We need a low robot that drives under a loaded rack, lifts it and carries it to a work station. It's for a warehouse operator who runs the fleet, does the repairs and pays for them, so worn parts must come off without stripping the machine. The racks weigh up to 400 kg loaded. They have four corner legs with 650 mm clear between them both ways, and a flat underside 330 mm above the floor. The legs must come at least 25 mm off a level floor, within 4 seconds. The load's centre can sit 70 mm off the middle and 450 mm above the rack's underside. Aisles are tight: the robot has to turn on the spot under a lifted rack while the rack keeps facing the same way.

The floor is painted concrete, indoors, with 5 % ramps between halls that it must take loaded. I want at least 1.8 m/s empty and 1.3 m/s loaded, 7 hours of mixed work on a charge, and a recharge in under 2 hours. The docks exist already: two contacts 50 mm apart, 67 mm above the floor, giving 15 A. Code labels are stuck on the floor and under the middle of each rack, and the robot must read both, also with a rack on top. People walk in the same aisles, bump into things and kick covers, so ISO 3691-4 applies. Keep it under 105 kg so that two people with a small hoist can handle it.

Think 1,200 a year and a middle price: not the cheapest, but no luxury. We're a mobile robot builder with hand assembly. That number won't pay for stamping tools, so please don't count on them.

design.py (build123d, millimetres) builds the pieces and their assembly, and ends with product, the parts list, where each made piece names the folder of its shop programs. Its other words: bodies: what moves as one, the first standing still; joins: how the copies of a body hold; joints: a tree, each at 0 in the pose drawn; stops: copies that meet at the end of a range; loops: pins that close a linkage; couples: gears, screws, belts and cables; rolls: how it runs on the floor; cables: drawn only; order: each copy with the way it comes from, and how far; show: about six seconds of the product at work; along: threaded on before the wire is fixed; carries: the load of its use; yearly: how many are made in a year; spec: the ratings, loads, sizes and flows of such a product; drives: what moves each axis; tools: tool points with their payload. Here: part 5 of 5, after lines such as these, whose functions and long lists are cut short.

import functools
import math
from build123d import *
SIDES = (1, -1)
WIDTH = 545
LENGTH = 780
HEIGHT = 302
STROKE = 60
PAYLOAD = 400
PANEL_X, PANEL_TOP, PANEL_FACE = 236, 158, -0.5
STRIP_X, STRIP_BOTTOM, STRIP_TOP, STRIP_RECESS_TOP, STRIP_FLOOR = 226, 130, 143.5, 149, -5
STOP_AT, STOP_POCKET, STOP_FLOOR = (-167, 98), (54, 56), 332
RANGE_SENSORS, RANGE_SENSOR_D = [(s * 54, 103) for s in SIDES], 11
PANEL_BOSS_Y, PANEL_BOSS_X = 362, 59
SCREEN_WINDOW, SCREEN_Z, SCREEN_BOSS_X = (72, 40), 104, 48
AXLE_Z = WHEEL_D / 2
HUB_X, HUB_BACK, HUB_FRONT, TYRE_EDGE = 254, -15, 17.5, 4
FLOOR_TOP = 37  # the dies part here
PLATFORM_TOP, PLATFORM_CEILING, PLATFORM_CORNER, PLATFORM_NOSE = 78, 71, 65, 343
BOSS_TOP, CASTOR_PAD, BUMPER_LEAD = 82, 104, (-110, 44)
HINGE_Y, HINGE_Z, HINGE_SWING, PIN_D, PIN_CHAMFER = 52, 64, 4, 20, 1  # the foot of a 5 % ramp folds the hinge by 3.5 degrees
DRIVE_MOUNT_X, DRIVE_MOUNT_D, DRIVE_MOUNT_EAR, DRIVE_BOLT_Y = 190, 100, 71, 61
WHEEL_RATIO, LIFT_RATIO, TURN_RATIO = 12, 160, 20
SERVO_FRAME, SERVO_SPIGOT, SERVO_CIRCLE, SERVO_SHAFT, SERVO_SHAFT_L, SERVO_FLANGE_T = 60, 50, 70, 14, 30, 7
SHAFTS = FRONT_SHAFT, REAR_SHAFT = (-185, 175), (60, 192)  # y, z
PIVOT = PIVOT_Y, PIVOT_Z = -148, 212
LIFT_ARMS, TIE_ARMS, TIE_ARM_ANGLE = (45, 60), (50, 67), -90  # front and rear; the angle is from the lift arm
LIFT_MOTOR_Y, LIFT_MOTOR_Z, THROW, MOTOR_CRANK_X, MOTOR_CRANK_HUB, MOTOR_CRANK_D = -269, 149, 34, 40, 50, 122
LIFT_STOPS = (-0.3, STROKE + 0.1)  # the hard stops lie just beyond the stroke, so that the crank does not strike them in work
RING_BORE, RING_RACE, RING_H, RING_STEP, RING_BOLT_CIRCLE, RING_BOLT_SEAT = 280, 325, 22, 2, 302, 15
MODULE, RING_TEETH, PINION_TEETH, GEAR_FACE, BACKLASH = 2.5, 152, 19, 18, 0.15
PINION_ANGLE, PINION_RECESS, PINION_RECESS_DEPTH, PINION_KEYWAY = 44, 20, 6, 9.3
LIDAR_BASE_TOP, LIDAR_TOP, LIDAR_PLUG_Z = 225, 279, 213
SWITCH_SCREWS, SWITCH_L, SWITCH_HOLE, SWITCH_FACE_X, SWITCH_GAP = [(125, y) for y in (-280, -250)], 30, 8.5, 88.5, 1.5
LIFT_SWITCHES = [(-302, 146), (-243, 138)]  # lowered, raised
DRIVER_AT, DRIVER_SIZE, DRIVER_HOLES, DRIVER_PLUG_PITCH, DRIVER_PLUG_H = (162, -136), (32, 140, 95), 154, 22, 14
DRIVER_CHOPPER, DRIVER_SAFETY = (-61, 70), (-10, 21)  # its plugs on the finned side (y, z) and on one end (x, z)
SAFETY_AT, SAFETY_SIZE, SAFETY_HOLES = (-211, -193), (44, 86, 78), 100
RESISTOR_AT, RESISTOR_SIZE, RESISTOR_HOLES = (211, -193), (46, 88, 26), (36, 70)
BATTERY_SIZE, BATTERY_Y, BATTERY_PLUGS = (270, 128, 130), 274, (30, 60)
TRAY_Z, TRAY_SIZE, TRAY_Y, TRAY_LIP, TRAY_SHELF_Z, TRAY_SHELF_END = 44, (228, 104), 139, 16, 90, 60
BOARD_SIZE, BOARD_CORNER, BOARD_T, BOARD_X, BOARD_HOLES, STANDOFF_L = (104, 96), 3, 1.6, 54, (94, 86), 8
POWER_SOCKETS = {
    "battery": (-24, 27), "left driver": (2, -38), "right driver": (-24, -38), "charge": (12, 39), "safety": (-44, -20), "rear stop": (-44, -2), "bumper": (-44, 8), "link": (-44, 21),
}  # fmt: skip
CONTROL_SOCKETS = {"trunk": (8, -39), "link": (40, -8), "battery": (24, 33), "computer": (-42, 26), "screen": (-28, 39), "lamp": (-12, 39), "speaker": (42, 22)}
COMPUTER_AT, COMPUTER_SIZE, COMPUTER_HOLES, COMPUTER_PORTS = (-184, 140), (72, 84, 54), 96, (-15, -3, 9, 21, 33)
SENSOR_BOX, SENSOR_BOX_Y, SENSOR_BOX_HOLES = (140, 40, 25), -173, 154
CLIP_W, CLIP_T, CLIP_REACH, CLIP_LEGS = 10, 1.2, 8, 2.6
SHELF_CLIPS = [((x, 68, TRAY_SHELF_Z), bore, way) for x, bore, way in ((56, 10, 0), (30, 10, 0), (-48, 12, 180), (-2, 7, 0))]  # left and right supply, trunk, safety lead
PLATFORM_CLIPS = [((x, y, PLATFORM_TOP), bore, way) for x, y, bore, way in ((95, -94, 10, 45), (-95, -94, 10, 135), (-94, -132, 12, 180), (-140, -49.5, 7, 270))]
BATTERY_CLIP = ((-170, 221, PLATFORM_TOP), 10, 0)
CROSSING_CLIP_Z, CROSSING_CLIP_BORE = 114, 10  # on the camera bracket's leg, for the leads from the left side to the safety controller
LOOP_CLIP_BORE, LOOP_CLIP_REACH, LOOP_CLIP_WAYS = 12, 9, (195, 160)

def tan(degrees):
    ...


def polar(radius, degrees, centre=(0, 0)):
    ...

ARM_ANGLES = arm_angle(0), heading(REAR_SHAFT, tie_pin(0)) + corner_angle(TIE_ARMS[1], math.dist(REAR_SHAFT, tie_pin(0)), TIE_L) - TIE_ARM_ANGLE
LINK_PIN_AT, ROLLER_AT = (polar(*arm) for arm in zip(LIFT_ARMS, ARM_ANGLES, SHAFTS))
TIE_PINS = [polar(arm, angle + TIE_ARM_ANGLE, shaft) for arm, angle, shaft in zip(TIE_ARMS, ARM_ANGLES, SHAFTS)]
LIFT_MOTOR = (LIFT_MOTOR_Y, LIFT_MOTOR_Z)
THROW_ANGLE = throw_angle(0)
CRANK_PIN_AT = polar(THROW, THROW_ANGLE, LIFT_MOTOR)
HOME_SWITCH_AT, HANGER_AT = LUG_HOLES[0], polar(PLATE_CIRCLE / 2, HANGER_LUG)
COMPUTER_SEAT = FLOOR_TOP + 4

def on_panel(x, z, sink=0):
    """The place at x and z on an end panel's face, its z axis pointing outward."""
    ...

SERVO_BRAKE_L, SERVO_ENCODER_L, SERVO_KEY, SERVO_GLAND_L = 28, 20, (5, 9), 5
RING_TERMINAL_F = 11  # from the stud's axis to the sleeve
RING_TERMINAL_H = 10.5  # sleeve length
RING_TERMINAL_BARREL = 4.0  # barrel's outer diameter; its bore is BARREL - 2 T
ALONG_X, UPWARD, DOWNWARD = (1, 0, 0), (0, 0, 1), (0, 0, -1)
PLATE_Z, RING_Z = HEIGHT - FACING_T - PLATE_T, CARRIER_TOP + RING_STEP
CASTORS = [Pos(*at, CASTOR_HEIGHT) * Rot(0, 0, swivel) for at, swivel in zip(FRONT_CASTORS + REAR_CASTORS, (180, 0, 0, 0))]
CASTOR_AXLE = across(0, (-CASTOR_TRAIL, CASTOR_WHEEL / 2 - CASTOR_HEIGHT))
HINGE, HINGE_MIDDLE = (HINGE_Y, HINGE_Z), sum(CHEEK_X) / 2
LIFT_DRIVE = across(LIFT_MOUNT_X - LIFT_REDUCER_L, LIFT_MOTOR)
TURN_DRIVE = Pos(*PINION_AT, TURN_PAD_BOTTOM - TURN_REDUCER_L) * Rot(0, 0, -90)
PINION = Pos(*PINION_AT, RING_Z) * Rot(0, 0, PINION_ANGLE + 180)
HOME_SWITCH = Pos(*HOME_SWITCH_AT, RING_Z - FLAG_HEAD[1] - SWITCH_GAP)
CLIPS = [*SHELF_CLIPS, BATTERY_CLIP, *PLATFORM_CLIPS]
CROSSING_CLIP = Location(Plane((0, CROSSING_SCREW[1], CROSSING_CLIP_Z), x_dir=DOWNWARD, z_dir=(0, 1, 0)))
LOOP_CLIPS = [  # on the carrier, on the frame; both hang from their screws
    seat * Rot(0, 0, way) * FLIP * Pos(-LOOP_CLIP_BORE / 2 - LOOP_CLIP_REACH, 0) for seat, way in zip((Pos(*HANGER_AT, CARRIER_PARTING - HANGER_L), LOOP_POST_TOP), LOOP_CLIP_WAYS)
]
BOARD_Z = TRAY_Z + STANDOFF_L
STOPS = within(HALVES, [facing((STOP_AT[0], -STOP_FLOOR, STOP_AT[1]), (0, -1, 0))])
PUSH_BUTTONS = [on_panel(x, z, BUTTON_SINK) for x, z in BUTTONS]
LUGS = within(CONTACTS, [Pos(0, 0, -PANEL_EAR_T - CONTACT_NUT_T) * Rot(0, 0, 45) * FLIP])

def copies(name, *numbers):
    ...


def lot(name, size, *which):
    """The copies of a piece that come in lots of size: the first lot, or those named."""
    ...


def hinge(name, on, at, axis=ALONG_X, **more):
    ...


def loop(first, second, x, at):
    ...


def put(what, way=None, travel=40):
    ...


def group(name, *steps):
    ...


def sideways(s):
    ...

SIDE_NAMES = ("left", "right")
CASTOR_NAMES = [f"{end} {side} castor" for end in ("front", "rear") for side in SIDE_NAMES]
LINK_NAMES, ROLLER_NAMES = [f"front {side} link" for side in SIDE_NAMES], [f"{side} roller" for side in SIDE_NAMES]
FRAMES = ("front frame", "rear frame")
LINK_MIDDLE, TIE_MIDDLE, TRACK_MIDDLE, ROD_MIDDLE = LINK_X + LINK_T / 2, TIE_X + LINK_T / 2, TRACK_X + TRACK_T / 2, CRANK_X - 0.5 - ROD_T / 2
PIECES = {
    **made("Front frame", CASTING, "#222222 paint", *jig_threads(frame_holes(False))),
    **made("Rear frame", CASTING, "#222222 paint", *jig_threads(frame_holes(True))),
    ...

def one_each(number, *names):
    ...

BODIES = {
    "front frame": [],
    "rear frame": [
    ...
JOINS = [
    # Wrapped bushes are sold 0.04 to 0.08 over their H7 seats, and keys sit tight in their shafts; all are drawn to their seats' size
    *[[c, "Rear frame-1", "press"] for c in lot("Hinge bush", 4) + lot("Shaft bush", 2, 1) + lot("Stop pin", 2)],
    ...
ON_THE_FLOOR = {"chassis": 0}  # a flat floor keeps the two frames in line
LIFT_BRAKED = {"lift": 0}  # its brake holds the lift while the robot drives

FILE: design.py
JOINTS = [
    {**hinge("rear frame", "front frame", (0, *HINGE), range=[-HINGE_SWING, HINGE_SWING], holds_by="load", after=LIFT_BRAKED), "name": "chassis"},
    *[hinge(f"{name} swivel", FRAMES[k // 2], place.position, UPWARD) for k, (name, place) in enumerate(zip(CASTOR_NAMES, CASTORS))],
    *[hinge(name, f"{name} swivel", (place * CASTOR_AXLE).position) for name, place in zip(CASTOR_NAMES, CASTORS)],
    *[hinge(f"{side} wheel", "front frame", (s * HUB_X, 0, AXLE_Z)) for side, s in zip(SIDE_NAMES, SIDES)],
    *[hinge(f"{side} rotor", "front frame", (s * DRIVE_MOUNT_X, 0, AXLE_Z)) for side, s in zip(SIDE_NAMES, SIDES)],
    {"name": "lift", "type": "slide", "on": "front frame", "moves": "lift", "at": [0, PIVOT_Y, PIVOT_Z], "axis": list(UPWARD), "range": list(LIFT_STOPS), "after": ON_THE_FLOOR},
    hinge("carrier", "lift", (0, *PIVOT)),
    *[hinge(f"{end} shaft", on, (0, *shaft)) for end, on, shaft in zip(("front", "rear"), FRAMES, SHAFTS)],
    *[hinge(name, "front shaft", (s * LINK_MIDDLE, *LINK_PIN_AT)) for name, s in zip(LINK_NAMES, SIDES)],
    *[hinge(name, "rear shaft", (s * TRACK_MIDDLE, *ROLLER_AT)) for name, s in zip(ROLLER_NAMES, SIDES)],
    *[hinge(f"{side} tie rod", "front shaft", (s * TIE_MIDDLE, *TIE_PINS[0])) for side, s in zip(SIDE_NAMES, SIDES)],
    hinge("lift crank", "front frame", (MOTOR_CRANK_X, *LIFT_MOTOR)),
    hinge("connecting rod", "lift crank", (ROD_MIDDLE, *CRANK_PIN_AT)),
    hinge("lift rotor", "front frame", LIFT_DRIVE.position),
    hinge("turntable", "carrier", (0, 0, RING_Z + RING_H / 2), UPWARD),
    hinge("pinion", "carrier", PINION.position, UPWARD),
    hinge("turn rotor", "carrier", TURN_DRIVE.position, UPWARD),
]

LOOPS = [
    *[loop(name, "lift", s * LINK_MIDDLE, PIVOT) for name, s in zip(LINK_NAMES, SIDES)],
    *[loop(f"{side} tie rod", "rear shaft", s * TIE_MIDDLE, TIE_PINS[1]) for side, s in zip(SIDE_NAMES, SIDES)],
    *[{**loop("carrier", name, s * TRACK_MIDDLE, ROLLER_AT), "type": "slot", "along": [0, 1, 0]} for name, s in zip(ROLLER_NAMES, SIDES)],
    loop("connecting rod", "front shaft", ROD_MIDDLE, TIE_PINS[0]),
]

COUPLES = [
    *[{"follows": f"{side} rotor", "drive": f"{side} wheel", "ratio": WHEEL_RATIO, "between": one_each(k + 1, "Wheel sun shaft", "Wheel reducer output"), "unit": True} for k, side in enumerate(SIDE_NAMES)],
    {"follows": "lift rotor", "drive": "lift crank", "ratio": LIFT_RATIO, "between": ["Lift sun shaft-1", "Lift reducer output-1"], "unit": True},
    {"follows": "pinion", "drive": "turntable", "ratio": -RING_TEETH / PINION_TEETH, "between": ["Pinion-1", "Slewing outer ring-1"]},
    {"follows": "turn rotor", "drive": "pinion", "ratio": TURN_RATIO, "between": ["Turn sun shaft-1", "Turn reducer output-1"], "unit": True},
]

FORWARD, BACKWARD = (0, -1, 0), (0, 1, 0)


def servo_parts(number):
    return one_each(number, "Servo stator", "Servo rotor", "Servo brake", "Servo encoder")


def chassis_steps():
    steps = [
        put("Front frame-1"),
        group("rear half", put("Rear frame-1"), put(copies("Hinge bush", 2, 3), sideways(1), 15), put(copies("Hinge bush", 1, 4), sideways(-1), 15)),
        put("@rear half", BACKWARD, 80),
        *[put(copies("Shaft bush", k + 1, k + 3), sideways(-s), 20) for k, s in enumerate(SIDES)],
    ]
    for k, s in enumerate(SIDES):
        steps += [put(one_each(k + 1, "Hinge pin", "Stop pin"), sideways(s), 70), put(f"Hinge circlip-{2 * k + 1}", sideways(-s), 10), put(f"Hinge circlip-{2 * k + 2}", sideways(s), 10)]
    steps += [put(one_each(n, "Castor plate", "Castor fork", "Castor wheels"), DOWNWARD, 60) for n in range(1, 5)]
    return steps + [put(lot("Castor screw", 16), DOWNWARD), put(lot("Dowel", 6), UPWARD, 15)]


def drive_steps(k, s):
    n, out, name = k + 1, sideways(s), f"{SIDE_NAMES[k]} drive"
    return [
        group(
            name, put(f"Drive mount-{n}"), put(one_each(n, "Wheel reducer housing", "Wheel reducer output", "Wheel sun shaft"), out), put(lot("Wheel reducer screw", 6, k), out),
            put(servo_parts(n), sideways(-s)), put(lot("Servo screw", 4, k), sideways(-s), 20),
        ),
        put(f"@{name}", UPWARD, 120),
        put(lot("Mount screw", 4, k), UPWARD),
        group(f"{name} wheel", put(f"Wheel hub-{n}"), {"put": [f"Tyre-{n}"], "in_place": "poured"}),
        put(f"@{name} wheel", out, 60),
        put(lot("Wheel screw", 6, k), out),
        put(f"Wheel cap-{n}", out, 10),
        put(lot("Cap screw", 3, k), out, 12),
    ]  # fmt: skip


def electrics_steps():
    return [
        group("tray", put("Tray-1"), put(lot("Standoff", 8) + lot("Clinch nut", 4), DOWNWARD, 12)),
        put("@tray", UPWARD, 60),
        put("Computer-1", UPWARD, 60),
        put(lot("Tray screw", 6), UPWARD, 15),
        put(["Power board-1", "Control board-1", "Speaker-1"], UPWARD, 60),
        put([*lot("Board screw", 8), *lot("Speaker screw", 4), *lot("Antenna", 2)], UPWARD, 15),
        group(
            "cameras", put("Camera bracket-1"), put("Bundle clip-6", BACKWARD, 10), put(f"Clip screw-{len(CLIPS) + 1}", BACKWARD, 12),
            put("Code camera-1", UPWARD, 10), put("Code camera-2", DOWNWARD, 10), put(lot("Camera screw", 2), UPWARD, 12), put(lot("Camera screw", 2, 1), DOWNWARD, 12),
        ),
        put("@cameras", UPWARD, 60),
        put("Sensor box-1", UPWARD, 60),
        put(lot("Platform screw", 2, 0, 5), UPWARD, 15),
        put(["Safety controller-1", "Braking resistor-1"], UPWARD, 100),
        put(lot("Bay screw", 4), UPWARD, 15),
        put([*lot("Lead clip", 2), *lot("Trunk clip", 2), *lot("Bundle clip", 5)], UPWARD, 20),  # with the harness in them
        put(lot("Clip screw", len(CLIPS)), UPWARD, 12),
    ]  # fmt: skip


def bushed(name, bush_name, k, s):
    """A link or rod gets its two bushes and goes on from its side."""
    return [group(f"{name} {k + 1}", put(f"{name}-{k + 1}"), put(lot(bush_name, 2, k), sideways(-s), 12)), put(f"@{name} {k + 1}", sideways(s), 20)]


def crank_steps(rear, k, s):
    """What a crank takes before it goes on its shaft."""
    side = SIDE_NAMES[k].title()
    if rear:
        return [put(f"{side} rear crank-1"), put(one_each(k + 1, "Roller stud", "Roller"), sideways(s)), put(f"Roller nut-{k + 1}", sideways(-s), 20)]
    steps = [put(f"{side} bell crank-1"), *bushed("Link", "Link bush", k, -s), put(f"Link pin-{k + 1}", sideways(-s))]
    if s > 0:
        steps += [*bushed("Connecting rod", "Rod bush", 0, -1), put("Twin pin-1", sideways(-1), 60), put("Pin screw-2", (0, *polar(1, ARM_ANGLES[0] + TIE_ARM_ANGLE)), 12)]
    return steps


def shaft_group(rear):
    steps = [put(f"Cross shaft-{rear + 1}"), put(lot("Key", 2, rear), (0, *polar(1, ARM_ANGLES[rear])), 10)]
    for k, s in enumerate(SIDES):
        n = 2 * rear + k + 1
        steps += [group(f"crank {n}", *crank_steps(rear, k, s)), put(f"@crank {n}", sideways(s), 70), put(f"Shaft circlip-{n}", sideways(s), 30)]
    return group(f"shaft {rear + 1}", *steps)


def lift_steps():
    linkage = [shaft_group(0), put("@shaft 1")]
    for k, (s, keeper) in enumerate(zip(SIDES, ("Tail circlip-1", "Link pin-3"))):
        linkage += [*bushed("Tie rod", "Tie rod bush", k, s), put(keeper, sideways(s))]
    linkage += [shaft_group(1), put("@shaft 2", UPWARD, 120), *[put(f"Link pin-{k + 4}", sideways(s)) for k, s in enumerate(SIDES)]]
    return [
        put(lot("Linear bush", 2), UPWARD),
        put(lot("Linear bush screw", 8), UPWARD, 30),
        group(
            "lift drive", put("Lift mount-1"), put("Crank stop-1", sideways(1), 25), put(one_each(1, "Lift reducer housing", "Lift reducer output", "Lift sun shaft"), sideways(-1), 60),
            put(lot("Lift reducer screw", 4), sideways(1)), put(servo_parts(3), sideways(-1)), put(lot("Servo screw", 4, 2), sideways(-1), 20),
            group("crank", put("Motor crank-1"), put(one_each(1, "Bearing inner ring", "Bearing outer ring"), sideways(-1), 30)),
            put("@crank", sideways(1), 50), put("Crank washer-1", sideways(1), 15), put("Crank screw-1", sideways(1), 30),
        ),
        put("@lift drive", UPWARD, 100),
        put(lot("Mount screw", 4, 2), UPWARD),
        group("linkage", *linkage),
        put("@linkage", UPWARD, 130),
        *[put(copies("Stub pin", k + 1, k + 3), sideways(s), 45) for k, s in enumerate(SIDES)],
        *[put(lot("Stub screw", 2, k), (0, *polar(1, angle + 90)), 15) for k, angle in enumerate(ARM_ANGLES)],
        put("Rod pin-1", sideways(1)),
        put("Pin screw-1", (0, *polar(1, THROW_ANGLE)), 12),
        group("switches", put("Switch bracket-1"), *[step for k in range(2) for step in (put(f"Proximity switch-{k + 1}", sideways(1)), put(f"Switch nut-{2 * k + 1}", sideways(1), 20), put(f"Switch nut-{2 * k + 2}", sideways(-1), 20))]),
        put("@switches", UPWARD, 110),
        put(lot("Servo driver", 2), UPWARD, 110),
        put(lot("Platform screw", 2, 1, 2, 3), UPWARD, 120),
        put("Post-9", UPWARD, 60),
        put("Post screw-9", DOWNWARD, 25),
        put("Loop clip-2", UPWARD, 20),
        put("Loop nut-1", UPWARD, 15),
        group("slide", put("Yoke-1"), put(lot("Guide rod", 2), DOWNWARD, 30)),
        put("@slide", UPWARD, 150),
    ]  # fmt: skip


def ear_steps(k, s):
    return [
        put(f"Pivot bush-{k + 1}", sideways(s), 20), put(f"Roller track-{k + 1}", sideways(s), 20), put(lot("Track screw", 2, k), sideways(s), 60),
        put(lot("Track washer", 2, k), sideways(-s), 20), put(lot("Track nut", 2, k), sideways(-s), 20),
    ]  # fmt: skip


def carrier_steps():
    return [
        group(
            "carrier", put("Carrier-1"), *[step for k, s in enumerate(SIDES) for step in ear_steps(k, s)],
            put("Proximity switch-3", DOWNWARD, 25), put("Switch nut-5", DOWNWARD, 15), put("Switch nut-6", UPWARD, 15),
            put("Hanger-1", DOWNWARD, 15), put("Loop clip-1", DOWNWARD, 15), put("Loop screw-1", DOWNWARD, 15),
        ),
        {"put": ["@carrier"], "path": [[0, 45, 0], [0, 0, 150]]},  # its tracks slide forward over the rollers
        *[put(f"Yoke pin-{k + 1}", sideways(s), 75) for k, s in enumerate(SIDES)],
        put(lot("Yoke screw", 2), FORWARD, 20),
        group("lidar", put("Lidar bracket-1"), put("Lidar-1", UPWARD, 25), put(lot("Lidar screw", 4), DOWNWARD, 12)),
        put("@lidar", UPWARD, 20),
        put(lot("Lidar bracket screw", 2), UPWARD, 15),
        group(
            "turning drive", put(one_each(1, "Turn reducer housing", "Turn reducer output", "Turn sun shaft")),
            put(one_each(1, "Turn stator", "Turn rotor", "Turn brake", "Turn encoder"), DOWNWARD), put(lot("Servo screw", 4, 3), DOWNWARD, 20),
        ),
        {"put": ["@turning drive"], "path": [[0, 0, -5], [160, 0, 0]]},
        put("Turn reducer screw-1", UPWARD, 25),
        put("Lift skirt-1", UPWARD, 70),
        put(lot("Skirt screw", 4), UPWARD, 15),
        group("ring", put(["Slewing inner ring-1", "Slewing outer ring-1"]), put("Home flag-1", DOWNWARD, 15)),
        put("@ring", UPWARD, 30),
        put(lot("Ring screw", 8), UPWARD),
        put("Pinion-1", UPWARD, 25),
        put("Pinion washer-1", UPWARD, 10),
        put("Pinion screw-1", UPWARD, 15),
        put("Pinion guard-1", (*polar(1, PINION_ANGLE), 0), 90),
        put(lot("Guard screw", 3), UPWARD, 55),
        group("well", put("Well-1"), put("Well pane-1", UPWARD, 10)),
        put("@well", UPWARD, 30),
        put(lot("Well screw", 3), UPWARD, 15),
    ]  # fmt: skip


def battery_steps():
    """The battery goes in last, and comes out past the ring with only plate and rear hood off."""
    return [
        put("Battery-1", UPWARD, 220),
        group("strap", put("Battery strap-1"), put(lot("Strap pad", 2), DOWNWARD, 10)),
        put("@strap", UPWARD, 150),
        put(lot("Platform screw", 2, 4), UPWARD, 15),
    ]


def cover_steps(k, end):
    n, (out, inward) = k + 1, (FORWARD, BACKWARD)[:: SIDES[k]]
    panel = [put(f"{end} panel-1"), put(f"Lamp-{n}", out, 10), put(f"Light strip-{n}", out, 15), put(one_each(n, "Stop button body", "Stop button head"), out, 60), put(f"Panel nut-{n}", inward, 30)]
    if k:
        panel += [
            group("contacts", put("Contact block-1"), put(lot("Charge contact", 2), out, 25), *[put(what, inward, 15) for what in (lot("Contact nut", 2), *[one_each(n, "Ring terminal", "Terminal sleeve") for n in (1, 2)], lot("Contact nut", 2, 1))]),
            put("Touch screen-1", inward, 20), put("@contacts", inward, 20), put(lot("Boss screw", 2, 1, 2), inward, 12),
        ]  # fmt: skip
    else:
        for b, place in enumerate(PUSH_BUTTONS, 1):
            way = Plane(place).z_dir
            panel += [put(one_each(b, "Push button body", "Push button cap"), way, 30), put(f"Panel nut-{b + 2}", -way, 25)]
        panel += [put(["Depth camera-1", *lot("Range sensor", 2)], inward, 20), put(lot("Boss screw", 2, 0, 3), inward, 12)]
    window = [] if k else [put("Deck window-1", DOWNWARD, 30)]
    return [
        group(f"{end} panel", *panel),
        put(f"@{end} panel", out, 80),
        put(one_each(n, "Left trim", "Right trim"), UPWARD, 60),
        put(lot("Foot screw", 8, k), UPWARD, 12),
        put(f"Lead sleeve-{n}", out, 12),
        put(f"{end} bumper-1", out, 60),
        *(battery_steps() if k else []),
        group(f"{end} hood", put(f"{end} deck-1"), put(lot("Insert", 6, k), DOWNWARD, 12), *window, put(f"Shell-{n}", DOWNWARD, 20), put([*lot("Post", 4, k), *lot("Hood screw", 2, k)], DOWNWARD, 15)),
        put(f"@{end} hood", UPWARD, 250),
        put(lot("Post screw", 4, k), DOWNWARD, 25),
    ]


# Every screw that goes into metal, and every set screw and shoulder screw, gets medium threadlocker, which is no piece
# For service the plate comes off from above; each hood then lifts off after its four post screws, which a hex key reaches under the skirt.
ORDER = [
    *chassis_steps(), *drive_steps(0, 1), *drive_steps(1, -1), *electrics_steps(), *lift_steps(), *carrier_steps(), *cover_steps(0, "Front"), *cover_steps(1, "Rear"),
    group("plate", put("Plate-1"), put("Plate facing-1", UPWARD, 10)), put("@plate", UPWARD, 20), put(lot("Plate screw", 8), UPWARD, 30),
]  # fmt: skip

BEND = 3.4  # a fixed cable's bending radius, in diameters
RISER_X = 126  # where the leads rise beside the drivers


def cable(d, finish, *runs):
    """A cable through the corners of its runs, each (body, corners); every corner is rounded."""
    corners = [(body, Vector(at)) for body, points in runs for at in points]
    ways = [(b - a).normalized() for (_, a), (_, b) in zip(corners, corners[1:])]
    through = [(*corners[0], ways[0])]
    for (body, at), before, after in zip(corners[1:], ways, ways[1:]):
        back = BEND * d * tan(before.get_angle(after) / 2)
        through += [(body, at - before * back, before), (body, at + after * back, after)]
    through.append((*corners[-1], ways[-1]))
    return {"d": d, "finish": finish, "through": [[body, [round(v, 1) for v in at], [round(v, 3) for v in way]] for body, at, way in through]}


def socket(board, name, rise):
    """From a board's socket straight up to the height rise."""
    x, y = (POWER_SOCKETS if board > 0 else CONTROL_SOCKETS)[name]
    return [(board * BOARD_X + x, TRAY_Y + y, z) for z in (BOARD_Z + BOARD_T, rise)]


def driver_plug(s, number, corner_x):
    """Sideways into a driver's plug, counted from the rear."""
    y, z, middle = DRIVER_AT[1] + (2.5 - number) * DRIVER_PLUG_PITCH, PLATFORM_TOP + DRIVER_SIZE[2] + DRIVER_PLUG_H / 2, DRIVER_AT[0] - 5
    return [(s * corner_x, y, z), (s * (middle + math.copysign(6, corner_x - middle)), y, z)]


def up_to_driver(s, number, z, x=RISER_X):
    top = driver_plug(s, number, x)
    return [(*top[0][:2], z), *top]


def down_to_driver(s, number, z):
    """From the height z down into the top of a driver's plug."""
    y = driver_plug(s, number, 0)[0][1]
    return [(s * (DRIVER_AT[0] - 5), y, height) for height in (z, PLATFORM_TOP + DRIVER_SIZE[2] + DRIVER_PLUG_H)]


def beside(corners, x, y=0):
    """The corners of one wire of a pair."""
    return [Vector(at) + (x, y, 0) for at in corners]


def computer_port(number, corner_x):
    y, z = COMPUTER_AT[1] + COMPUTER_PORTS[number], COMPUTER_SEAT + COMPUTER_SIZE[2] - 6
    return [(COMPUTER_AT[0] + COMPUTER_SIZE[0] / 2 + 6, y, z), (corner_x, y, z)]


def box_port(x, z, corner_y):
    return [(x, SENSOR_BOX_Y - SENSOR_BOX[1] / 2 - 3, z), (x, corner_y, z)]


def behind(place, depth, lead):
    """Along a panel part's axis into its back."""
    return [tuple((place * Pos(0, 0, -z)).position) for z in (depth + lead, depth)]


def clipped(clip, along, across=0, up=0):
    """Corners on a line through a clip: along it from its middle, and off its axis toward the screw and upward."""
    seat, bore, way = clip
    return [tuple((Pos(seat) * Rot(0, 0, way) * Pos(across, y, CLIP_T + bore / 2 + up)).position) for y in along]


def through_clip(place, bore, along, across=0, up=0):
    """Likewise through a clip that stands any way."""
    return [tuple((place * Pos(across, y, CLIP_T + bore / 2 + up)).position) for y in along]


def flexing(d, finish, across, from_motor, to_driver):
    """A lead of the turning drive. It hangs free from the carrier's clip to the frame's, and bends there to no less than 12 diameters' radius."""
    moving, fixed = (through_clip(place, LOOP_CLIP_BORE, along, across) for place, along in zip(LOOP_CLIPS, ((15, -5), (5, -12))))
    first, second = cable(d, finish, ("carrier", from_motor + moving)), cable(d, finish, (FRONT, fixed + to_driver))
    return {**first, "through": first["through"] + second["through"]}


def to_safety_controller(lane):
    """Under the right tie rod and round the right driver, into the controller's rear end."""
    y, x = -47 + 5.2 * lane, SAFETY_AT[0] - 5 - 6 * lane
    return [(-170 - 2.2 * lane, y, SAFETY_LANE_Z), (x, -88 + 2.4 * lane, SAFETY_LANE_Z), (x, SAFETY_REAR_Y, SAFETY_LANE_Z)]


def driver_safety_plug(s, corner):
    """Out of the plug on a driver's end, as far as corner."""
    return [(s * (DRIVER_AT[0] + DRIVER_SAFETY[0]), y, PLATFORM_TOP + DRIVER_SAFETY[1]) for y in (DRIVER_AT[1] + s * (DRIVER_SIZE[1] / 2 + 4), corner)]


def round_battery(lane, layer, z):
    """Round the battery's right end, as one of the four leads in its clip."""
    return [(-110, 194 + 2.1 * lane, z), *clipped(BATTERY_CLIP, (2.1 * lane - 27, 70 - 0.7 * lane), 2.1 * lane, 2.1 * layer), (-144, 345 - 2.1 * lane, z)]


FRONT, REAR = FRAMES
POWER, CONTROL = SIDES
MAINS, SIGNAL, ENCODER, SAFE = "#d86010 plastic", "#505050 plastic", "#2c7a3c plastic", "#e8c818 plastic"
BATTERY_PLUG_Y, BATTERY_PLUG_Z = BATTERY_Y - BATTERY_SIZE[1] / 2 - 10, BOSS_TOP + BATTERY_PLUGS[1]
SHELF_LEAD_Z, PLATFORM_LEAD_Z = (seat[2] + CLIP_T + bore / 2 for seat, bore, _ in (SHELF_CLIPS[0], PLATFORM_CLIPS[0]))
LAMP_LEAD = on_panel(0, (STRIP_BOTTOM + STRIP_TOP) / 2, PANEL_FACE - STRIP_FLOOR).position
POLES = ((1, "red plastic"), (-1, "black plastic"))
LIFT_GLAND_Z = LIFT_MOTOR_Z + SERVO_FRAME / 2 + SERVO_GLAND_L
SAFETY_PLUG_X, SAFETY_SIDE_X = SAFETY_AT[0] + 13, SAFETY_AT[0] + SAFETY_SIZE[0] / 2 + 3
SAFETY_REAR_Y, SAFETY_FRONT_Y = (SAFETY_AT[1] + s * (SAFETY_SIZE[1] / 2 + 3) for s in SIDES)
SAFETY_LANE_Z = FLOOR_TOP + 68
CABLES = [  # all
    # Battery (2 x 6 mm2) and its management, charging contacts, and the link between the boards
    *[cable(5.6, finish, (REAR, beside([*socket(POWER, "battery", BATTERY_PLUG_Z), (BATTERY_PLUGS[0], BATTERY_PLUG_Y, BATTERY_PLUG_Z)], 3.6 * k))) for k, finish in POLES],
    cable(4, SIGNAL, (REAR, [*socket(CONTROL, "battery", BATTERY_PLUG_Z), (-BATTERY_PLUGS[0], BATTERY_PLUG_Y, BATTERY_PLUG_Z)])),
    *[
        cable(4, finish, (REAR, [(x, 178, BOARD_Z + BOARD_T), (x, 178, z), (x - 15.5, 194, z), *round_battery(lane, -1, z), *[tuple((lug * Pos(RING_TERMINAL_F + RING_TERMINAL_H + out, 0, RING_TERMINAL_BARREL / 2)).position) for out in (lead, 0)]]))
        for lug, finish, x, z, lane, lead in zip(LUGS, ("red plastic", "black plastic"), (63.5, 68.5), (90, 96), (-1, 1), (11, 20))
    ],
    cable(5, SIGNAL, (REAR, socket(POWER, "link", 80) + socket(CONTROL, "link", 80)[::-1])),
    # Supply leads, 2 x 4 mm2
    *[
        cable(
            4.8, finish, (REAR, beside(socket(POWER, "left driver", SHELF_LEAD_Z) + clipped(SHELF_CLIPS[0], (-16,)), 2.5 * k)),
            (FRONT, beside([(56, 10, 80)], 2.5 * k) + beside([(56, -55, PLATFORM_LEAD_Z)], 2.5 * k, k) + beside(up_to_driver(1, 2, PLATFORM_LEAD_Z), k, 2.5 * k)),
        )
        for k, finish in POLES
    ],
    *[
        cable(
            4.8, finish, (REAR, beside(socket(POWER, "right driver", SHELF_LEAD_Z) + clipped(SHELF_CLIPS[1], (-16,)), 2.5 * k)),
            (FRONT, beside([(42, 10, 84)], 2.5 * k) + beside([(45, -67, 95)], 2.5 * k, -2.5 * k) + beside([(-68, -67, PLATFORM_LEAD_Z), *up_to_driver(-1, 2, PLATFORM_LEAD_Z)], k, -2.5 * k)),
        )
        for k, finish in POLES
    ],
    # Motor leads (4 x 1.5 mm2 and the brake's pair; 4 x 0.75 at the turntable) and encoder leads: wheels, lift, turntable
    *[cable(8, MAINS, (FRONT, [(s * 99, -35, AXLE_Z), (s * 99, -48.2, AXLE_Z), *up_to_driver(s, 0, 113, 123)])) for s in SIDES],
    *[cable(4.5, ENCODER, (FRONT, [(s * 75, -35, AXLE_Z - 2.4), (s * 75, -41, AXLE_Z - 2.4), (s * 82, -61, 84), *up_to_driver(s, 1, 92)])) for s in SIDES],
    *[
        cable(d, finish, (FRONT, [(x, LIFT_MOTOR_Y, LIFT_GLAND_Z), (x, LIFT_MOTOR_Y, z), *down_to_driver(-1, number, z)]))
        for d, finish, x, z, number in ((8, MAINS, -183, 215, 5), (4.5, ENCODER, -207, 205, 4))
    ],
    flexing(7, MAINS, -2.4, [(188.5, 152, 122), (188.5, 152, 158.8), (188.5, 121, 158.8)], driver_plug(1, 5, 193)),
    flexing(4.5, ENCODER, 3.6, [(188, 141.5, 89), (188, 120, 89), (168, 108, 135)], driver_plug(1, 4, 188)),

    cable(3, SIGNAL, ("carrier", [behind(HOME_SWITCH, SWITCH_L, 0)[0], (*HOME_SWITCH_AT, 200), *through_clip(LOOP_CLIPS[0], LOOP_CLIP_BORE, (-16, 14), 1.7, -4.1), (166, 106, 163), (178, 112, 140), (198, 118, 118), (198, 172, 108), (189, 172, 89), (189, 155.5, 89)])),
    cable(6, MAINS, (FRONT, [*[(x, DRIVER_AT[1] + DRIVER_CHOPPER[0], PLATFORM_TOP + DRIVER_CHOPPER[1]) for x in (182, RESISTOR_AT[0])], *[(RESISTOR_AT[0], y, z) for y, z in ((-260, 100), (-260, 50), (-237, 50))]])),
    # Trunk and bus leads
    cable(
        6, SIGNAL, (REAR, socket(CONTROL, "trunk", SHELF_LEAD_Z - 0.6) + clipped(SHELF_CLIPS[2], (16,), -2.4, -1.6)),
        (FRONT, [(-46, 10, 84), (-46, -45, 100), (-88, -85, 99.5), *clipped(PLATFORM_CLIPS[2], (-16, 20), -2.4, -1.6), (-98, -186, 88), (-70, -186, 88)]),
    ),
    *[cable(4.5, SIGNAL, (FRONT, [(s * 70, -160, 99), (s * 90, -160, 99), (s * 106, -141, 99), (s * 129, -141, 99), (s * 129, -143, 180), (s * 151, -143, 180)])) for s in SIDES],
    # Safety controller: both drivers, both wheels' encoders, power board, lidar, sensor box, front stop button, front bumper
    cable(5, SAFE, (FRONT, [*driver_safety_plug(1, -42), (80, -42, 104), *through_clip(CROSSING_CLIP, CROSSING_CLIP_BORE, (-40, 15), -2.4), (-60, -42, 116), (-92, -42, SAFETY_LANE_Z), *to_safety_controller(1)])),
    cable(5, SAFE, (FRONT, [*driver_safety_plug(-1, -228), (SAFETY_SIDE_X, -228, PLATFORM_TOP + DRIVER_SAFETY[1])])),
    cable(4.5, ENCODER, (FRONT, [(75, -35, AXLE_Z + 2.4), (75, -51, AXLE_Z + 2.4), (66, -51, 108), *through_clip(CROSSING_CLIP, CROSSING_CLIP_BORE, (-36, 60), 2.5), (-92, -47, SAFETY_LANE_Z), *to_safety_controller(0)])),
    cable(4.5, ENCODER, (FRONT, [(-75, -35, AXLE_Z + 2.4), (-75, -52.2, AXLE_Z + 2.4), (-104, -52.2, SAFETY_LANE_Z), *to_safety_controller(-1)])),
    cable(
        6.5, SAFE, (REAR, socket(POWER, "safety", SHELF_LEAD_Z - 1.5) + clipped(SHELF_CLIPS[3], (16, -16))),
        (FRONT, [(-38, 22, 84), (-38, -41, 86), (-100, -41, 92), *clipped(PLATFORM_CLIPS[3], (18, -32)), (SAFETY_PLUG_X, -72, 96), (SAFETY_PLUG_X, SAFETY_REAR_Y, 96)]),
    ),
    cable(5, SAFE, (FRONT, [(-18, -280, LIDAR_PLUG_Z), (-18, -213, LIDAR_PLUG_Z), (-18, -213, 113), (-70, -224, 107), (SAFETY_SIDE_X, -224, 107)])),
    cable(5, SAFE, (FRONT, [*box_port(-60, 90, -222), (SAFETY_SIDE_X, -222, 90)])),
    cable(4, SAFE, (FRONT, [*[(SAFETY_PLUG_X, y, STOP_AT[1]) for y in (SAFETY_FRONT_Y, -258)], *behind(STOPS[0], 30, 22)])),
    cable(3, SAFE, (FRONT, [*[(SAFETY_PLUG_X, y, 56) for y in (SAFETY_FRONT_Y, -255)], (-194, -305, 44), *[(BUMPER_LEAD[0], y, BUMPER_LEAD[1]) for y in (-347, -365.5)]])),
    # Computer: supply, lidar, depth camera, code cameras
    cable(4.5, SIGNAL, (REAR, [*computer_port(4, -122), *socket(CONTROL, "computer", 89)[::-1]])),
    cable(
        4.5, SIGNAL, (REAR, [*computer_port(1, -125), (-95, 137, 98), (-54, 137, 98), *clipped(SHELF_CLIPS[2], (-16, 16), 3, -2)]),
        (FRONT, [(-53, 10, 84), (-53, -43, 100), (-95, -83, 101.5), *clipped(PLATFORM_CLIPS[2], (-16, 20), 3, -2), (-104, -180, 86), (-104, -213, 104), (-6, -213, 104), (-6, -213, LIDAR_PLUG_Z), (-6, -280, LIDAR_PLUG_Z)]),
    ),
    cable(
        4, SIGNAL, (REAR, [*computer_port(0, -125), (-95, 125, 104), (-49, 125, 104), *clipped(SHELF_CLIPS[2], (-16, 16), 0.6, 3.6)]),
        (FRONT, [(-49, 10, 89), (-49, -44, 105), (-91, -84, 106.5), *clipped(PLATFORM_CLIPS[2], (-16, 20), 0.6, 3.6), (-112, -178, 92), (-112, -235, 100), (-80, -300, 100), (-80, -350, 100), (-80, -350, 72.5), (-47.5, -350, 72.5)]),
    ),
    cable(4, SIGNAL, (REAR, [*computer_port(2, -125), (-70, 149, 122), (-12, 149, 122)]), (FRONT, [(-12, 22, 122)])),
    cable(4, SIGNAL, (REAR, [*computer_port(3, -125), (-50, 161, 156), (-12, 161, 156)]), (FRONT, [(-12, 22, 156)])),
    # Front: lamp, range sensors, push buttons, lift switches
    cable(3, SIGNAL, (FRONT, [*box_port(-32, 93, -328), (0, -342, LAMP_LEAD.Z), tuple(LAMP_LEAD)])),
    *[cable(3, SIGNAL, (FRONT, [*box_port(port, 93, -322), (x, -338, z), (x, 7 - PANEL_BOSS_Y, z)])) for (x, z), port in zip(RANGE_SENSORS, (64, -50))],
    *[
        cable(2.5, SIGNAL, (FRONT, [*box_port(x, 87, y), (110, y, z), *behind(place, 22, 11)]))
        for place, (x, y, z) in zip(PUSH_BUTTONS, ((63, -327, 108), (66, -323, 88), (69, -319, 100), (72, -316, 92)))
    ],
    *[
        cable(3, SIGNAL, (FRONT, [*box_port(x, 97, lane), (back, lane, 97), (back, y, 110), (back, y, z), (SWITCH_FACE_X + SWITCH_L, y, z)]))
        for (y, z), (x, lane, back) in zip(LIFT_SWITCHES, ((66, -229, 142), (71, -223, 134)))
    ],
    # Rear: stop button, bumper, lamp, screen, speaker
    cable(4, SAFE, (REAR, [*socket(POWER, "rear stop", 102), (70, 150, 102), (110, 194, 102), (-STOP_AT[0], 194, 102), *behind(STOPS[1], 30, 32)])),
    cable(3, SAFE, (REAR, [*socket(POWER, "bumper", 92), (80, 160, 92), (110, 194, 84), (194, 194, 84), (194, 240, 44), (194, 305, 44), *[(-BUMPER_LEAD[0], y, BUMPER_LEAD[1]) for y in (347, 365.5)]])),
    cable(3, SIGNAL, (REAR, [*socket(CONTROL, "lamp", 114), (-86, 194, 114), *round_battery(1, 1, 114), (0, 344, LAMP_LEAD.Z), (0, -LAMP_LEAD.Y, LAMP_LEAD.Z)])),
    cable(4, SIGNAL, (REAR, [*socket(CONTROL, "screen", SCREEN_Z), *round_battery(-1, 1, SCREEN_Z), (-20, 343, SCREEN_Z), (-20, PANEL_BOSS_Y - 5, SCREEN_Z)])),
    cable(3, SIGNAL, (REAR, [*socket(CONTROL, "speaker", 76), (6, 186, 76), (100, 186, 76), (120, 190, 83), (206, 190, 83), (206, 135, 76), (206, 135, FLOOR_TOP + 24)])),
]  # fmt: skip

product = {
    "name": "Under-rack lifting mobile robot, 400 kg",
    "yearly": 1200,
    "pieces": PIECES,
    "bodies": BODIES,
    "joins": JOINS,
    "joints": JOINTS,
    "loops": LOOPS,
    "couples": COUPLES,
    "stops": [
        *[{"joint": "lift", "at": at, "between": ["Motor crank-1", "Crank stop-1"]} for at in LIFT_STOPS],
        *[{"joint": "chassis", "at": s * HINGE_SWING, "between": ["Stop pin-1", "Front frame-1"]} for s in SIDES],
    ],
    # Wheels: 1.27 x 12 x 0.94 N m. Turntable: 0.64 x 160 x 0.8. Lift: 1.27 x 160 x 0.9, less 15 N m of friction, on the worst lever of 31 mm,
    # gives 5400 N, of which the driver allows 4600; load and carrier weigh 4170 N. The drivers limit the peaks.
    # The lift's motor turns the crank, and its speed is the stroke's mean
    "drives": [
        *[{"joint": f"{side} wheel", "by": one_each(k + 1, "Servo stator", "Servo rotor"), "rated": 14, "peak": 28, "speed": 1430, "brake": True} for k, side in enumerate(SIDE_NAMES)],
        {"joint": "lift", "by": ["Servo stator-3", "Servo rotor-3"], "rated": 4600, "peak": 6500, "speed": 20, "brake": True},
        {"joint": "turntable", "by": ["Turn stator-1", "Turn rotor-1"], "rated": 80, "peak": 160, "speed": 90, "brake": True},
    ],
    "tools": [{"on": "Plate-1", "at": [0, 0, HEIGHT], "payload_kg": PAYLOAD}],
    "carries": [{"on": ["Plate-1"], "newtons": round(PAYLOAD * 9.81)}],
    "rolls": {"along": list(FORWARD), "wheels": [*[[f"{side} wheel", f"Tyre-{k + 1}"] for k, side in enumerate(SIDE_NAMES)], *[[name, f"Castor wheels-{k + 1}"] for k, name in enumerate(CASTOR_NAMES)]]},
    # Rails: the battery gives 51.2 V through its own 50 A fuse and the power board's 40 A one; driving takes 20 A, 36 A at its peak.
    # Two direct-current contactors in series feed the motor rail (34 A). A 75 V converter gives 24 V, 4 A, from the battery or, when
    # that is flat, from the charger; the control board makes 5 V, 0.5 A and 3.3 V. The contacts charge with 15 A through an ideal diode
    # and a direct-current relay, which closes once the control board has measured a charger on them: the battery never reaches them.
    # Above 62 V the left driver's chopper feeds the braking resistor.
    # The left driver runs the left wheel and the turntable, the right one the right wheel and the lift: each motor and its brake hang
    # on a motor lead, each encoder on an encoder lead, and the home switch goes in with the turntable's. Both drivers take the motor
    # rail from a supply pair, and 24 V and CAN from a bus lead. Quick stop, both channels of safe torque off and the brakes' 24 V
    # come straight from the safety controller, on a safety lead to each driver.
    # Stopping: the lidar's two protective outputs, both bumpers and both stop buttons (two channels each, with test pulses) are wired
    # to the safety controller, the rear ones across the power board. It orders the drivers' quick stop and watches the ramp on its own
    # leads from both wheels' encoders. At rest, or as soon as the ramp is left, it takes the torque off, cuts the brakes' supply and
    # drops both contactors (category 1, PL d, ISO 3691-4). It closes them again only if both mirror contacts show that they had opened:
    # by itself 2 s after the lidar's field is clear, after a bumper or stop button only by the reset button.
    # From the same encoders it picks the lidar's field by speed, down to the narrow one that passes between a rack's legs at 0.3 m/s.
    # Lamp, push buttons (power, start, reset, brake release), range sensors and lift switches plug into the sensor box, which the trunk
    # joins to the control board; rear lamp, screen, speaker and the battery's management go to the control board; the lidar's data,
    # depth camera and code cameras to the computer. The power button wakes the battery through trunk and control board.
    "cables": CABLES,
    "order": ORDER,
    "show": [
        {"move": {"roll": 500}, "seconds": 1.5},
        {"move": {"lift": STROKE, **ON_THE_FLOOR}, "seconds": 1.5},
        {"move": {"turntable": 180}, "seconds": 2},
        {"move": {"roll": 0}, "seconds": 1.5},
        {"move": {"lift": 0, **ON_THE_FLOOR}, "seconds": 1.5},
    ],
    "spec": {"size": [LENGTH, WIDTH, HEIGHT], "grams": 93000, "volts": 51.2, "run_hours": 7},
}
